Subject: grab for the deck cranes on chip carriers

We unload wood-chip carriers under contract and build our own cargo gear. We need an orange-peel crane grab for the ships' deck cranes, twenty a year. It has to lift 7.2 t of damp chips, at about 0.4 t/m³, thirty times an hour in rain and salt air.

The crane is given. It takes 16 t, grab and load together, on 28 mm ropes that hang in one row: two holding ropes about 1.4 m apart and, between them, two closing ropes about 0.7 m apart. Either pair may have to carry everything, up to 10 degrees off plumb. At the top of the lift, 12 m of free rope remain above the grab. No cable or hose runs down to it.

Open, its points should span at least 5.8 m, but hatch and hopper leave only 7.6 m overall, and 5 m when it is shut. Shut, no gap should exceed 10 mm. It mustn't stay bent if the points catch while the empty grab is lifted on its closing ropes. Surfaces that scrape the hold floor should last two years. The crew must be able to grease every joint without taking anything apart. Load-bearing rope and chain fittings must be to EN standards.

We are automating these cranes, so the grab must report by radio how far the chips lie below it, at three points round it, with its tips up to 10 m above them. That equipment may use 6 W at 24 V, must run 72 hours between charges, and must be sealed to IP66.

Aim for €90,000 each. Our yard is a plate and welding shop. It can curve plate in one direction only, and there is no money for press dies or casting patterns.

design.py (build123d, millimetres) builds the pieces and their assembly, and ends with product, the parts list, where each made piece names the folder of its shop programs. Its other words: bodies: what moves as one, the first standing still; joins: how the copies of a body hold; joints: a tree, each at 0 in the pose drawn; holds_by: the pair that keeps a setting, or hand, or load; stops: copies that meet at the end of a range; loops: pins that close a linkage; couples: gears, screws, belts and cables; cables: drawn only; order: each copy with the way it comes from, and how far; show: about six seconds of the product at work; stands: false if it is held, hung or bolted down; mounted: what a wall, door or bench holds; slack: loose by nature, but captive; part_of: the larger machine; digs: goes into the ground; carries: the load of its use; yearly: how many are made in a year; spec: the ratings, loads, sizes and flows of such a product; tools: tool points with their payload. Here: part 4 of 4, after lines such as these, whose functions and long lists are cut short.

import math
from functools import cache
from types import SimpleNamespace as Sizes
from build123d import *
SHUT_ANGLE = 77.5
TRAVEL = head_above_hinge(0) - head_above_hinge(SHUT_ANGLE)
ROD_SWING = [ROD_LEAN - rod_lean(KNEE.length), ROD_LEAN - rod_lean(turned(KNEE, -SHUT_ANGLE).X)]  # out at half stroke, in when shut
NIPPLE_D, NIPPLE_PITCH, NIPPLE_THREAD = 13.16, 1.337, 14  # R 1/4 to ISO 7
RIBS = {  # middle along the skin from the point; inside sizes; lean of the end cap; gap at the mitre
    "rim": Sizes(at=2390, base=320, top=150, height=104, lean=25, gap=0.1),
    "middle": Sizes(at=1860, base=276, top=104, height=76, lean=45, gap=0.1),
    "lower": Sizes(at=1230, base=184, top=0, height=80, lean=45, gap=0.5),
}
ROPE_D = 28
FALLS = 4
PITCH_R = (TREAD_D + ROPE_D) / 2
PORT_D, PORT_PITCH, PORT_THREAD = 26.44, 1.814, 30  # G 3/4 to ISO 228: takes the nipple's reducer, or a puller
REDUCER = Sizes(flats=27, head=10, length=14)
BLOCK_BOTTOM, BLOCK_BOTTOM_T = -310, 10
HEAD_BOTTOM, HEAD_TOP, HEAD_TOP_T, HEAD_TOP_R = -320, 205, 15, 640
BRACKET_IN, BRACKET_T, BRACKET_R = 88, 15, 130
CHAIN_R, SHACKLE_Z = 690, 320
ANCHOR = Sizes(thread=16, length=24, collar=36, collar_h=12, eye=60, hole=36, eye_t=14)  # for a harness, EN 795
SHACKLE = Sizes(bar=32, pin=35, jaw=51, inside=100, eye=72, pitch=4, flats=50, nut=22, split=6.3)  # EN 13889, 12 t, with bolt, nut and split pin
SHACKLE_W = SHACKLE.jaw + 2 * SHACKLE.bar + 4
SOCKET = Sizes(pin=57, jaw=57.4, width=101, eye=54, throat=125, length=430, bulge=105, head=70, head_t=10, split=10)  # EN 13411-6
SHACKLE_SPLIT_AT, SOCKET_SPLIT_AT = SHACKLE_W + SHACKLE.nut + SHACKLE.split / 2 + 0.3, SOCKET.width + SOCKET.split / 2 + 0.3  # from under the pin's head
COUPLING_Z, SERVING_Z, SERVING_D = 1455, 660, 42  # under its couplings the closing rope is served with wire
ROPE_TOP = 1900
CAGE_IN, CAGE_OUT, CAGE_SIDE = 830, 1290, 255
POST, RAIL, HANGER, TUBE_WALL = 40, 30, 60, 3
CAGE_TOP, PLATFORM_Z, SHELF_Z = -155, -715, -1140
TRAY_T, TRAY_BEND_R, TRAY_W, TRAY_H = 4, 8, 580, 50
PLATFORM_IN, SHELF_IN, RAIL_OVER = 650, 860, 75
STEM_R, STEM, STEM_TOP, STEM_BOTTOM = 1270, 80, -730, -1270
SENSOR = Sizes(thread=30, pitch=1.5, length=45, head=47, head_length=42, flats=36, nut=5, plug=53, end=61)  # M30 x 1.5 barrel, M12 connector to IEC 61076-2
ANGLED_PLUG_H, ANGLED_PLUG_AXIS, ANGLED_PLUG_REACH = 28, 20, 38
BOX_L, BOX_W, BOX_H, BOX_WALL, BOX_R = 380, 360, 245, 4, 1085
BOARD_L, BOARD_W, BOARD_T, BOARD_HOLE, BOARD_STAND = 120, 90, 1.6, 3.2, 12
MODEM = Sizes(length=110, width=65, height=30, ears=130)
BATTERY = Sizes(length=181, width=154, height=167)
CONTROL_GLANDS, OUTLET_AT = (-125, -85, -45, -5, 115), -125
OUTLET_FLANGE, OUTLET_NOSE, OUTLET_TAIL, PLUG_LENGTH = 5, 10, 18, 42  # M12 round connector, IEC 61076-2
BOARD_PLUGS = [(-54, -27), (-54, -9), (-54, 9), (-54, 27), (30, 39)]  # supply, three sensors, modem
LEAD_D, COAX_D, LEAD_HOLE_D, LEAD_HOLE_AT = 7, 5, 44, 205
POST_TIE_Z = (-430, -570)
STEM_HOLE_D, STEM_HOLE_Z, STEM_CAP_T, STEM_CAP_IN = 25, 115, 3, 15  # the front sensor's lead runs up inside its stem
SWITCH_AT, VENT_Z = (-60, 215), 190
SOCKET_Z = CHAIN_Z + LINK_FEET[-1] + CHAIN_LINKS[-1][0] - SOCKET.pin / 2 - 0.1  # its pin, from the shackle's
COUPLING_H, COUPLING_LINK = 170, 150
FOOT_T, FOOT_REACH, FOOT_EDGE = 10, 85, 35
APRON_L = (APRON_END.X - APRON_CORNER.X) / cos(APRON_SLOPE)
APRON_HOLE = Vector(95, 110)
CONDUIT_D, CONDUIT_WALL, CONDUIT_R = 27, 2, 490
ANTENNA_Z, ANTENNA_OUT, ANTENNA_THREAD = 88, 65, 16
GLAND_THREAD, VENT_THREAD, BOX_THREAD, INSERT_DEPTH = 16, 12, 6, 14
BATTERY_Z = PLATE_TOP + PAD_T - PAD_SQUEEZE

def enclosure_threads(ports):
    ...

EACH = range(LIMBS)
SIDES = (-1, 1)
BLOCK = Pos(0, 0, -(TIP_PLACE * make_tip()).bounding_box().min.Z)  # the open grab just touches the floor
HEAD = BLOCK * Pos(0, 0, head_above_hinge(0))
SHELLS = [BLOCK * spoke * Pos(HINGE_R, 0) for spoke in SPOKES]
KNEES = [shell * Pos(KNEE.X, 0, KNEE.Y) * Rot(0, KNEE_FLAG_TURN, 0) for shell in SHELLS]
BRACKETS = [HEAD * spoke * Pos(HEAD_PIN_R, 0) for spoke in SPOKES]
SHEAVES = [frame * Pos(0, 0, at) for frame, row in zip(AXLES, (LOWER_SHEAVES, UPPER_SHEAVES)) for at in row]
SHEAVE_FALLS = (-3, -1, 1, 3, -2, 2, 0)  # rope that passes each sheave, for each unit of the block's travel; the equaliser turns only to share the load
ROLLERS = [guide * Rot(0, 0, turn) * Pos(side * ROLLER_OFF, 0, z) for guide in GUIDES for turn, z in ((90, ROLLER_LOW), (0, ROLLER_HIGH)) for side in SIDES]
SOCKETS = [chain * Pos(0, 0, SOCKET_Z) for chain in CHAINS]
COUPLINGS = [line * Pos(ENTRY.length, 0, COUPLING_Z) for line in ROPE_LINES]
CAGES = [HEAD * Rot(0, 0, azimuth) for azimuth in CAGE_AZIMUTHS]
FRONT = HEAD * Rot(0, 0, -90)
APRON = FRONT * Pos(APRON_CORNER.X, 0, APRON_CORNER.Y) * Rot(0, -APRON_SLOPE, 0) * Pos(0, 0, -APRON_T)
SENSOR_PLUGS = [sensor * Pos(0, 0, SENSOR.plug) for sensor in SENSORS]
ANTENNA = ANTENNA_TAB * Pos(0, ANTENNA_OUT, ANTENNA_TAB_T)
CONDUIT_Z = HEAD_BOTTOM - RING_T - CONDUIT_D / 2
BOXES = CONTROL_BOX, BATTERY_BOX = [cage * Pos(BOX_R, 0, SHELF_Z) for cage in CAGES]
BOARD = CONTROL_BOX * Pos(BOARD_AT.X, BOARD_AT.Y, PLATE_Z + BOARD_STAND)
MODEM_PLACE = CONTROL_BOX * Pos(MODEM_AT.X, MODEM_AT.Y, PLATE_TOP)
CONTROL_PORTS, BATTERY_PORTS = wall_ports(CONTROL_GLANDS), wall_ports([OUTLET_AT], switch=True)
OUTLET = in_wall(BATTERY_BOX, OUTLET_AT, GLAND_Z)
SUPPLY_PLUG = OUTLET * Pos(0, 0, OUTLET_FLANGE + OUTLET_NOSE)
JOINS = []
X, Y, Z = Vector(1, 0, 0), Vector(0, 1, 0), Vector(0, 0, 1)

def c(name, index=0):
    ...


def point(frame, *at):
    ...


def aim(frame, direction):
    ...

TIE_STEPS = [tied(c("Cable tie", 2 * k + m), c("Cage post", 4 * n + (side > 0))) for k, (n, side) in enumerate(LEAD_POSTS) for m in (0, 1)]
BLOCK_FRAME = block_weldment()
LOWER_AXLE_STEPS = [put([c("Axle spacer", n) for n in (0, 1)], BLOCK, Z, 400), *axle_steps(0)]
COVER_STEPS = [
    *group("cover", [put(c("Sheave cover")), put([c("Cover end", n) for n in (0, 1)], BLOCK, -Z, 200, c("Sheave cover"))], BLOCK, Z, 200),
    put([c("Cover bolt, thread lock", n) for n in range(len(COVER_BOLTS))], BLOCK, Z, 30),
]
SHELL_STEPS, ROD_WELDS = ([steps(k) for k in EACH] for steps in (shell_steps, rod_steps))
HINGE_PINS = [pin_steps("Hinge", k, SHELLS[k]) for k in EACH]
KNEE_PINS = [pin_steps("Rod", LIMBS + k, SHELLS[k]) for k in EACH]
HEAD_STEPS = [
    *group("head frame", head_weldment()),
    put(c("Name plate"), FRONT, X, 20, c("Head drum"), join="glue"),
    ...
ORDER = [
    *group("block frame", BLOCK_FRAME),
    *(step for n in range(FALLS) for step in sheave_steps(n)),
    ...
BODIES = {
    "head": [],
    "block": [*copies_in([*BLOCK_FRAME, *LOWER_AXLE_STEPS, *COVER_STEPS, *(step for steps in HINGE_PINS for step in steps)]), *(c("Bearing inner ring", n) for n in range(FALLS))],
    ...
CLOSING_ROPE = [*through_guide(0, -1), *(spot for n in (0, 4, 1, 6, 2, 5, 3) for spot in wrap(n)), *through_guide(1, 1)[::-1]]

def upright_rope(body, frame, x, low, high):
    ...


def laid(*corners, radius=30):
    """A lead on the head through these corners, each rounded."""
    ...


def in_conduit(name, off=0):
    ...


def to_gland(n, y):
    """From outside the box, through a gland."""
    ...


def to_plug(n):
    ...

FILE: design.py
def down_post(n, side, off, low):
    """From under the head, down a post under its ties, and through the platform."""
    x, on_post, in_hole = CAGE_IN + off, side * (CAGE_SIDE - (RAIL + LEAD_D) / 2), side * LEAD_HOLE_AT
    return [point(CAGES[n], x, y, z) for y, z in ((on_post, CONDUIT_Z + off), (on_post, POST_TIE_Z[1] - 40), (in_hole, PLATFORM_Z + 40), (in_hole, low))]


def sensor_plug(n, rise):
    return [point(SENSOR_PLUGS[n], 0, 0, PLUG_LENGTH + up) for up in (0, rise)]


UNDER_SHELF = SHELF_Z - TRAY_H - 12
OUTLET_LEAD = laid(point(BATTERY_BOX, -BOX_L / 2 + 35, *SWITCH_AT), point(BATTERY_BOX, -BOX_L / 2 + 65, *SWITCH_AT), point(OUTLET, 0, 0, -65), point(OUTLET, 0, 0, -OUTLET_TAIL))
SUPPLY_LEAD = laid(
    point(SUPPLY_PLUG, 0, 0, PLUG_LENGTH), point(SUPPLY_PLUG, 0, 0, PLUG_LENGTH + 60), *down_post(1, -1, -8, SHELF_Z + 200)[::-1], *in_conduit("long", -5)[::-1],
    *down_post(0, 1, -10, SHELF_Z + 330), point(CAGES[0], SHELF_IN - 35, CONTROL_GLANDS[0], SHELF_Z + 200), *to_gland(0, CONTROL_GLANDS[0]), *to_plug(0))
LEFT_LEAD = laid(
    *sensor_plug(1, 30), point(CAGES[1], CAGE_OUT + 40, -80, UNDER_SHELF), *down_post(1, -1, 8, UNDER_SHELF)[::-1], *in_conduit("long", 5)[::-1],
    *down_post(0, 1, 0, SHELF_Z + 290), point(CAGES[0], SHELF_IN - 35, CONTROL_GLANDS[2], SHELF_Z + 170), *to_gland(0, CONTROL_GLANDS[2]), *to_plug(2))
FRONT_LEAD = laid(
    *sensor_plug(2, STEM_HOLE_Z + FOOT_T - SENSOR.plug - PLUG_LENGTH), point(FRONT, STEM_R, 0, STEM_BOTTOM + STEM_HOLE_Z), point(FRONT, STEM_R, 0, STEM_TOP + 45), point(APRON, APRON_L - 60, 25, 40),
    point(APRON, APRON_HOLE.X + 20, APRON_HOLE.Y, 50), point(APRON, APRON_HOLE.X - 10, APRON_HOLE.Y, -45), point(FRONT, CONDUIT_R, -40, CONDUIT_Z - 45), *in_conduit("short"),
    *down_post(0, -1, 0, SHELF_Z + 260), point(CAGES[0], SHELF_IN - 48, CONTROL_GLANDS[1], SHELF_Z + 150), *to_gland(0, CONTROL_GLANDS[1]), *to_plug(1))
RIGHT_LEAD = laid(
    *(point(SENSOR_PLUGS[0], ANGLED_PLUG_REACH + out, 0, ANGLED_PLUG_AXIS) for out in (0, 60)),
    point(CAGES[0], SHELF_IN - 35, CONTROL_GLANDS[3], SHELF_Z - 26), *to_gland(0, CONTROL_GLANDS[3]), *to_plug(3))
COAX = laid(
    point(MODEM_PLACE, -MODEM.length / 2 - 8, 20, MODEM.height / 2), point(MODEM_PLACE, -MODEM.length / 2 - 35, 20, MODEM.height / 2), *to_gland(0, CONTROL_GLANDS[4])[::-1],
    *down_post(0, 1, 10, SHELF_Z + 200)[:0:-1], point(CAGES[0], CAGE_IN + 10, CAGE_SIDE - (RAIL + LEAD_D) / 2, HEAD_BOTTOM + 20), point(CAGES[0], CAGE_IN - 70, LEAD_HOLE_AT, HEAD_BOTTOM + 20),
    point(HEAD, 850, BRACKET_IN + BRACKET_T + 20, HEAD_BOTTOM + 20), point(ANTENNA, 0, 0, -200), point(ANTENNA, 0, 0, -18))

MODEM_LEAD = laid(
    point(BOARD, BOARD_PLUGS[4][0], BOARD_PLUGS[4][1] + 4, BOARD_T + 5), point(BOARD, BOARD_PLUGS[4][0], 70, BOARD_T + 5),
    point(MODEM_PLACE, 0, -70, MODEM.height / 2), point(MODEM_PLACE, 0, -MODEM.width / 2 - 8, MODEM.height / 2))
PLUS_POST, MINUS_POST = ((15 - BATTERY.length / 2, side * 50, BATTERY_Z + BATTERY.height + 8) for side in SIDES)
PLUS_WIRE = laid(point(BATTERY_BOX, PLUS_POST), point(BATTERY_BOX, *PLUS_POST[:2], SWITCH_AT[1] + 5), point(BATTERY_BOX, -BOX_L / 2 + 35, SWITCH_AT[0], SWITCH_AT[1] + 5), radius=12)
MINUS_WIRE = laid(
    point(BATTERY_BOX, MINUS_POST), point(BATTERY_BOX, *MINUS_POST[:2], SWITCH_AT[1]),
    point(BATTERY_BOX, -BOX_L / 2 + 55, MINUS_POST[1], SWITCH_AT[1]), point(BATTERY_BOX, -BOX_L / 2 + 35, SWITCH_AT[0], SWITCH_AT[1] - 5), radius=12)


# ================================================================ the list of pieces
S355, WEAR_PLATE, PAINT = "structural steel S355", "wear steel 450 HB", "#f0432b paint"
PAINTED = [
    "Arm side plate", "Arm top", "Arm belly", "Spine back", "Arm diaphragm", "Spine diaphragm", "Stop pad", "Arm hub",
    *(f"{hand} {part}" for hand in ("Left", "Right") for part in ("skin", "wing", "edge bar", "gusset", *(f"{half} {name} rib" for name in RIBS for half in ("inner", "outer")))),
    *(f"{name.capitalize()} rib cap" for name in RIBS),
    "Rod tube", "Rod cheek", "Rod strap", "Rod hub", "Lifting lug", "Tag line eye", "Step",
    "Rod flag boss", "Rod pin boss", "Rod pin flag", "Hinge flag boss", "Hinge pin boss", "Hinge pin flag",
    "Block drum", "Block bottom", "Block top", "Block cheek", "Block web", "Block keeper cheek", "Rope guard", "Block lug", "Block ledge", "Block rib", "Sheave cover", "Cover end",
    "Axle boss", "Keeper plate", "Axle spacer",
    "Head drum", "Head top", "Head ring", "Head cheek", "Head web", "Head keeper cheek", "Head bracket", "Bracket hood", "Chain lug", "Guide cheek", "Guide lock cheek", "Guide side", "Guide lock side",
    "Cage beam", "Cage side rail", "Cage outer rail", "Cage post", "Cage hanger", "Cage knee", "Cage brace", "Cage stay", "Stay knee", "Cage platform", "Cage leg", "Cage shelf", "Tray end",
    "Short stub", "Long stub", "Sensor apron", "Apron rib", "Sensor stem", "Sensor guard", "Sensor foot", "Long conduit", "Short conduit", "Antenna tab", "Anchor boss",
]
MADE = {
    **{name: (S355, PAINT) for name in PAINTED},
    **{name: (WEAR_PLATE, PAINT) for name in ("Tip", "Spine toe", "Side toe", "Skin toe", "Wing toe", "Edge toe")},
    "Rod pin": ("alloy steel 42CrMo4", PAINT),
    "Hinge pin": ("alloy steel 42CrMo4", PAINT),
    "Sheave axle": ("alloy steel 42CrMo4", "steel"),
    "Head sheave axle": ("alloy steel 42CrMo4", "steel"),
    "Guide roller": ("steel C45", PAINT),
    "Roller pin": ("alloy steel 42CrMo4", PAINT),
    "Rod bush": ("phosphor bronze", "bronze"),
    "Arm bush": ("phosphor bronze", "bronze"),
    "Roller bush": ("phosphor bronze", "bronze"),
    "Name plate": ("stainless steel 316", "#4a4658 paint"),
    "Control plate": ("galvanised steel DX51D", "zinc steel"),
    "Battery plate": ("galvanised steel DX51D", "zinc steel"),
    "Cross strap": ("galvanised steel DX51D", "zinc steel"),
    "Long strap": ("galvanised steel DX51D", "zinc steel"),
    "Battery pad": ("foam", "black rubber"),
    "Interface board": ("FR4", "green plastic"),
}


def thread(male, d, pitch, start, end):
    return {"male": male, "d": d, "pitch": pitch, "from": list(start), "to": list(end)}


def unit(name, finish, material, grams, *threads):
    return {"bought": name, "finish": finish, "material": material, "grams": grams, **({"threads": list(threads)} if threads else {})}


DARK, BEARING, SLING = "#4f4a50 paint", "sealed two-row cylindrical roller bearing SL04 5020, 100 x 150 x 67", "chain sling EN 818-2, 26 x 78 grade 8, five links, the end links to EN 1677-4 for 8 t, with a 12 t shackle EN 13889"
ROPE_END_SET = "open wedge socket EN 13411-6 for 28 mm rope, with wedge, 57 mm pin and tail clip"
BOUGHT = {
    "Flag bolt, thread lock": {"bought": "ISO4017 M12x30", "finish": "zinc steel"},
    "Keeper bolt, thread lock": {"bought": "ISO4017 M16x30", "finish": "zinc steel"},
    "Cover bolt, thread lock": {"bought": "ISO4017 M12x20", "finish": "zinc steel"},
    "Lid screw, nylon patch": {"bought": "ISO4017 M6x16", "finish": "stainless steel"},
    "Box screw, thread lock": {"bought": "ISO4017 M6x16", "finish": "stainless steel"},
    "Plate screw, thread lock": {"bought": "ISO4017 M6x12"},
    "Board screw, nylon patch": {"bought": "ISO7045 M3x8"},
    "Fixing screw, nylon patch": {"bought": "ISO7045 M4x8"},
    "Board standoff": {"bought": "STANDOFF M3x12"},
    "Clinch nut": {"bought": "CLINCH M4"},
    "Cable gland": unit("cable gland M16 x 1.5, IP66 and IP68", "black plastic", "PA6", 9, thread(True, GLAND_THREAD, 1.5, (0, 0, 0), (0, 0, -8))),
    "Rod dust ring": unit("pin wiper 70 x 80 x 4, NBR lip in a steel case", "black rubber", "rubber NBR", 12),
    "Arm dust ring": unit("pin wiper 80 x 90 x 4, NBR lip in a steel case", "black rubber", "rubber NBR", 14),
    "Nipple reducer": unit("reducing bush ISO 4144, 3/4 x 1/4", "stainless steel", "stainless steel 316", 85,
                           thread(True, PORT_D, PORT_PITCH, (0, 0, 0), (0, 0, -REDUCER.length)), thread(False, NIPPLE_D, NIPPLE_PITCH, (0, 0, REDUCER.head), (0, 0, -REDUCER.length))),
    "Sheave": unit("crane sheave for 28 mm rope, tread 560, groove DIN 15061 hardened to 50 HRC, bore 150 N7", PAINT, "steel C45", 46400),
    "Grease nipple": unit("grease nipple DIN 71412 A, R 1/4", "stainless steel", "stainless steel 316", 14, thread(True, NIPPLE_D, NIPPLE_PITCH, (0, 0, 0), (0, 0, -9))),
    "Bearing inner ring": unit(BEARING, "steel", "bearing steel 100Cr6", 1750),
    "Bearing outer ring": unit(BEARING, "steel", "bearing steel 100Cr6", 2200),
    "Bearing snap ring": {**unit("snap ring WRE 150 x 2.5", "blackened steel", "spring steel", 65), "flexible": True},
    "Roller shim pack": unit("shim rings DIN 988 40 x 50, a pack of 4 mm", "stainless steel", "stainless steel 316", 22),
    "Roller circlip": {**unit("circlip DIN 471 40 x 1.75", "stainless steel", "stainless spring steel 301", 7), "flexible": True},
    "Shackle": unit(SLING, DARK, "alloy steel 42CrMo4", 3300),
    "Holding chain": unit(SLING, DARK, "alloy steel 42CrMo4", 6700),
    "Shackle pin": unit("bolt of a 12 t shackle", DARK, "alloy steel 42CrMo4", 1500, thread(True, SHACKLE.pin, SHACKLE.pitch, (0, 0, 2 * SHACKLE.pitch - SHACKLE_W), (0, 0, -SHACKLE_SPLIT_AT - 1.5 * SHACKLE.split))),
    "Shackle nut": unit("nut of a 12 t shackle", DARK, "alloy steel 42CrMo4", 210, thread(False, SHACKLE.pin, SHACKLE.pitch, (0, 0, 0), (0, 0, SHACKLE.nut))),
    "Small split pin": {**unit("split pin ISO 1234 6.3 x 45", "stainless steel", "stainless steel 316", 13), "set": True},
    "Large split pin": {**unit("split pin ISO 1234 10 x 71", "stainless steel", "stainless steel 316", 55), "set": True},
    "Wedge socket": unit(ROPE_END_SET, DARK, "cast steel", 20000),
    "Socket pin": unit(ROPE_END_SET, DARK, "alloy steel 42CrMo4", 2700),
    "Rope clip": unit(ROPE_END_SET, DARK, "cast steel", 1600),
    "Rope coupling": unit("symmetric wedge socket EN 13411-7 for 28 mm rope, pear-shaped, with connecting link EN 1677-4 for 8 t", DARK, "alloy steel 42CrMo4", 10000),
    "Cargo sensor": unit("80 GHz radar range sensor M30, 15 m on bulk solids, 24 V 1 W, 4-20 mA, IP66 and IP67, M12 plug", "#6f8b99 plastic", "PBT-GF30", 270,
                         thread(True, SENSOR.thread, SENSOR.pitch, (0, 0, 0), (0, 0, SENSOR.length)), thread(True, 12, 1, (0, 0, SENSOR.end), (0, 0, SENSOR.plug - 4))),
    **{name: unit(f"{form} cable socket M12, A-coded, IP66 and IP67, moulded on the sensor's lead", "black plastic", "TPU", 20, thread(False, 12, 1, (0, 0, 0), (0, 0, SENSOR.end - SENSOR.plug)))
       for name, form in (("Sensor plug", "straight"), ("Angled sensor plug", "angled"))},
    "Antenna": unit("stub antenna 920 MHz, M16 stud with coaxial socket", "#5a5560 plastic", "ASA", 120, thread(True, ANTENNA_THREAD, 2, (0, 0, 0), (0, 0, -20))),
    "Control box": unit("polyester enclosure IP66 380 x 360 x 245, five gland ports", "#a9d2cb plastic", "PBT-GF30", 4800, *enclosure_threads(CONTROL_PORTS)),
    "Battery box": unit("polyester enclosure IP66 380 x 360 x 245, ports for socket and switch", "#a3adac plastic", "PBT-GF30", 4800, *enclosure_threads(BATTERY_PORTS)),
    "Lid gasket": unit("closed-cell EPDM foam gasket 4 mm, sold with the enclosure", "black rubber", "foam", 10),
    "Box lid": unit("enclosure lid with rain roof", "#b9c6c4 plastic", "PBT-GF30", 1300),
    "Radio modem": unit("radio modem 920 MHz, RS-485, 24 V 1.5 W", "dark grey plastic", "ABS", 220),
    "Battery": unit("LiFePO4 battery 24 V 20 Ah with protection circuit and thermistor", "black plastic", "ABS V0", 5200),
    "Battery switch": unit("two-pole switch with 3 A circuit breaker, 32 V, IP66 and IP67, M16", "black plastic", "PA6-GF30 V0", 45, thread(True, GLAND_THREAD, 1.5, (0, 0, 0), (0, 0, -10))),
    "Battery socket": unit("panel socket M12, T-coded, 63 V 12 A, IP66 and IP67, M16 body", "chrome", "brass C360", 25,
                           thread(True, GLAND_THREAD, 1.5, (0, 0, 0), (0, 0, -10)), thread(False, 12, 1, (0, 0, OUTLET_FLANGE + OUTLET_NOSE), (0, 0, OUTLET_FLANGE))),
    "Supply plug": unit("plug M12, T-coded, 63 V 12 A, IP66 and IP67, moulded on the supply lead", "black plastic", "TPU", 20, thread(True, 12, 1, (0, 0, 0), (0, 0, 2 - OUTLET_NOSE))),
    "Sensor nut": unit("lock nut M30 x 1.5, sold with the sensor", "stainless steel", "stainless steel 316", 16, thread(False, SENSOR.thread, SENSOR.pitch, (0, 0, 0), (0, 0, SENSOR.nut))),
    "Antenna nut": {"bought": "ISO4035 M16", "finish": "stainless steel"},
    "Harness anchor, thread lock": unit("harness anchor eye EN 795 type A, M16", "stainless steel", "stainless steel 316", 310, thread(True, ANCHOR.thread, 2, (0, 0, 0), (0, 0, -ANCHOR.length))),
    "Platform grommet": unit("open grommet for a 44 hole in 4 mm plate", "black rubber", "rubber EPDM", 10),
    "Edge trim": unit("rubber edge trim for 8 mm plate", "black rubber", "rubber EPDM", 25),
    "Stem grommet": unit("open grommet for a 25 hole in 3 mm plate", "black rubber", "rubber EPDM", 4),
    "Stem cap": unit("ribbed plug for 80 x 3 square tube, with a cable hole", "#f0432b rubber", "rubber EPDM", 40),
    "Cable tie": {**unit("coated stainless cable tie 7.9 x 200", "black plastic", "stainless steel 316", 4), "flexible": True},
    "Conduit bush": unit("push-in grommet for 27 x 2 conduit", "black rubber", "rubber EPDM", 2),
    "Vent plug": unit("membrane vent plug M12, IP66 and IP68", "black plastic", "PA6", 3, thread(True, VENT_THREAD, 1.5, (0, 0, 0), (0, 0, -8))),
}
ROPE, LEAD = {"d": ROPE_D, "finish": "#55504e paint"}, {"d": LEAD_D, "finish": "black rubber"}
PAYLOAD_KG = 7200


def lifted(height):
    """The block at that height, and each sheave turned by the rope that has run over it."""
    return {"closing": height, **{f"sheave {n + 1}": math.degrees(falls * height / PITCH_R) for n, falls in enumerate(SHEAVE_FALLS)}}


product = {
    "name": "Four-rope orange-peel crane grab for wood chips",
    "yearly": 20,
    "part_of": "deck crane of a wood-chip carrier",
    "stands": False,
    "mounted": [c(name, n) for name in ("Wedge socket", "Rope clip") for n in (0, 1)],
    "digs": [c("Tip", k) for k in EACH],
    "pieces": {**{name: {"folder": name.lower().replace(" ", "_"), "material": material, "finish": finish} for name, (material, finish) in MADE.items()}, **BOUGHT},
    "bodies": BODIES,
    "joins": JOINS,
    # One motion, the block's travel. The linkage turns each shell through 77.5 degrees and swings each rod between 16 and 27 degrees from plumb.
    # Paid out, the grab opens by its own weight. Anywhere else the brake of the crane's closing winch holds it, through the ropes
    # A rope's coupling hangs free on its rope, and "haul" is the plumb line that it follows
    "joints": [
        {"name": "closing", "type": "slide", "on": "head", "moves": "block", "at": point(BLOCK, 0, 0, 0), "axis": [0, 0, 1], "range": [0, TRAVEL], "holds_by": "load"},
        *({"name": f"haul {n + 1}", "type": "slide", "on": "head", "moves": f"closing rope {n + 1}", "at": point(place, 0, 0, 0), "axis": [0, 0, 1], "range": [0, FALLS * TRAVEL], "slack": True}
          for n, place in enumerate(COUPLINGS)),
        *({"name": f"shell {k + 1}", "type": "hinge", "on": "block", "moves": f"shell {k + 1}", "at": point(SHELLS[k], 0, 0, 0), "axis": aim(SHELLS[k], Y), "range": [0, SHUT_ANGLE]} for k in EACH),
        *({"name": f"rod {k + 1}", "type": "hinge", "on": "head", "moves": f"rod {k + 1}", "at": point(BRACKETS[k], 0, 0, 0), "axis": aim(SHELLS[k], Y), "range": ROD_SWING} for k in EACH),
        *({"name": f"sheave {n + 1}", "type": "hinge", "on": "block" if n < FALLS else "head", "moves": f"sheave {n + 1}", "at": point(place, 0, 0, 0), "axis": aim(place, Z)}
          for n, place in enumerate(SHEAVES)),
        *({"name": f"roller {n + 1}", "type": "hinge", "on": "head", "moves": f"roller {n + 1}", "at": point(place, 0, 0, 0), "axis": aim(place, Y)} for n, place in enumerate(ROLLERS)),
    ],
    "loops": [{"between": [f"rod {k + 1}", f"shell {k + 1}"], "at": point(KNEES[k], 0, 0, 0), "axis": aim(SHELLS[k], Y)} for k in EACH],
    "couples": [{"follows": f"haul {n + 1}", "drive": "closing", "ratio": FALLS, "cable": True} for n in (0, 1)],
    "stops": [
        {"joint": "closing", "at": 0, "between": [c("Stop pad"), c("Block top")]},
        {"joint": "closing", "at": TRAVEL, "between": [c("Right edge bar"), c("Left edge bar", 1)]},
    ],
    # Power: the crane's two winches work the grab through its four ropes; their motors, brakes, encoders and stop button are the crane's.
    # 24 V, 0.25 A (3 A breaker): battery > two-pole switch > socket > plug and supply lead > J1 of the interface board.
    #   The charger goes into the same socket; unplugged, the battery box comes off its shelf whole.
    #   Front, left and right cargo sensor: 24 V, 45 mA each, 4-20 mA back, by their leads to J2, J3, J4.
    #   Radio modem: 24 V, 60 mA, and RS-485, by its lead from J5; coaxial cable from the modem to the antenna.
    # 3.3 V, 20 mA: made on the board, for its controller and bus driver.
    "cables": [
        {**ROPE, "through": CLOSING_ROPE},
        *({**ROPE, "d": SERVING_D, "through": upright_rope(f"closing rope {n + 1}", place, 0, SERVING_Z - COUPLING_Z, 0)} for n, place in enumerate(COUPLINGS)),
        *({**ROPE, "through": upright_rope(f"closing rope {n + 1}", place, 0, COUPLING_H + COUPLING_LINK - 10, ROPE_TOP - COUPLING_Z)} for n, place in enumerate(COUPLINGS)),
        *({**ROPE, "through": upright_rope("head", place, x, SOCKET.length * 0.8, ROPE_TOP - SHACKLE_Z - SOCKET_Z)} for place in SOCKETS for x in (0, -ROPE_D - 2)),
        *({**LEAD, "through": lead} for lead in (OUTLET_LEAD, SUPPLY_LEAD, FRONT_LEAD, LEFT_LEAD, RIGHT_LEAD, MODEM_LEAD)),
        {**LEAD, "d": COAX_D, "through": COAX},
        {"d": 3, "finish": "red plastic", "through": PLUS_WIRE},
        {"d": 3, "finish": "black plastic", "through": MINUS_WIRE},
    ],
    # Weldments are jig-welded, bored, faced and painted before bushes and pins go in. The closing rope is reeved through the cover's slots before that
    # is bolted down and its couplings are wedged on, and the leads are laid before the lids and ties; the order has no steps for these
    "order": ORDER,
    "show": [{"move": lifted(TRAVEL), "seconds": 3}, {"move": lifted(TRAVEL), "seconds": 0.6}, {"move": lifted(0), "seconds": 2.4}],
    "tools": [{"on": c("Block bottom"), "at": point(BLOCK, 0, 0, BLOCK_BOTTOM - BLOCK_BOTTOM_T), "payload_kg": PAYLOAD_KG}],  # the load lies under this point, in the shut shells
    "carries": [{"on": [c(f"{hand} skin", k) for hand in ("Left", "Right") for k in EACH], "newtons": round(9.81 * PAYLOAD_KG, -2)}],  # with the shells shut; the wings bear their share
    "spec": {"grams": 7500000, "volts": 24, "watts": 6, "ip": 66, "run_hours": 72, "use": "outdoor, wet"},  # volts to run_hours are those of the sensor set
}
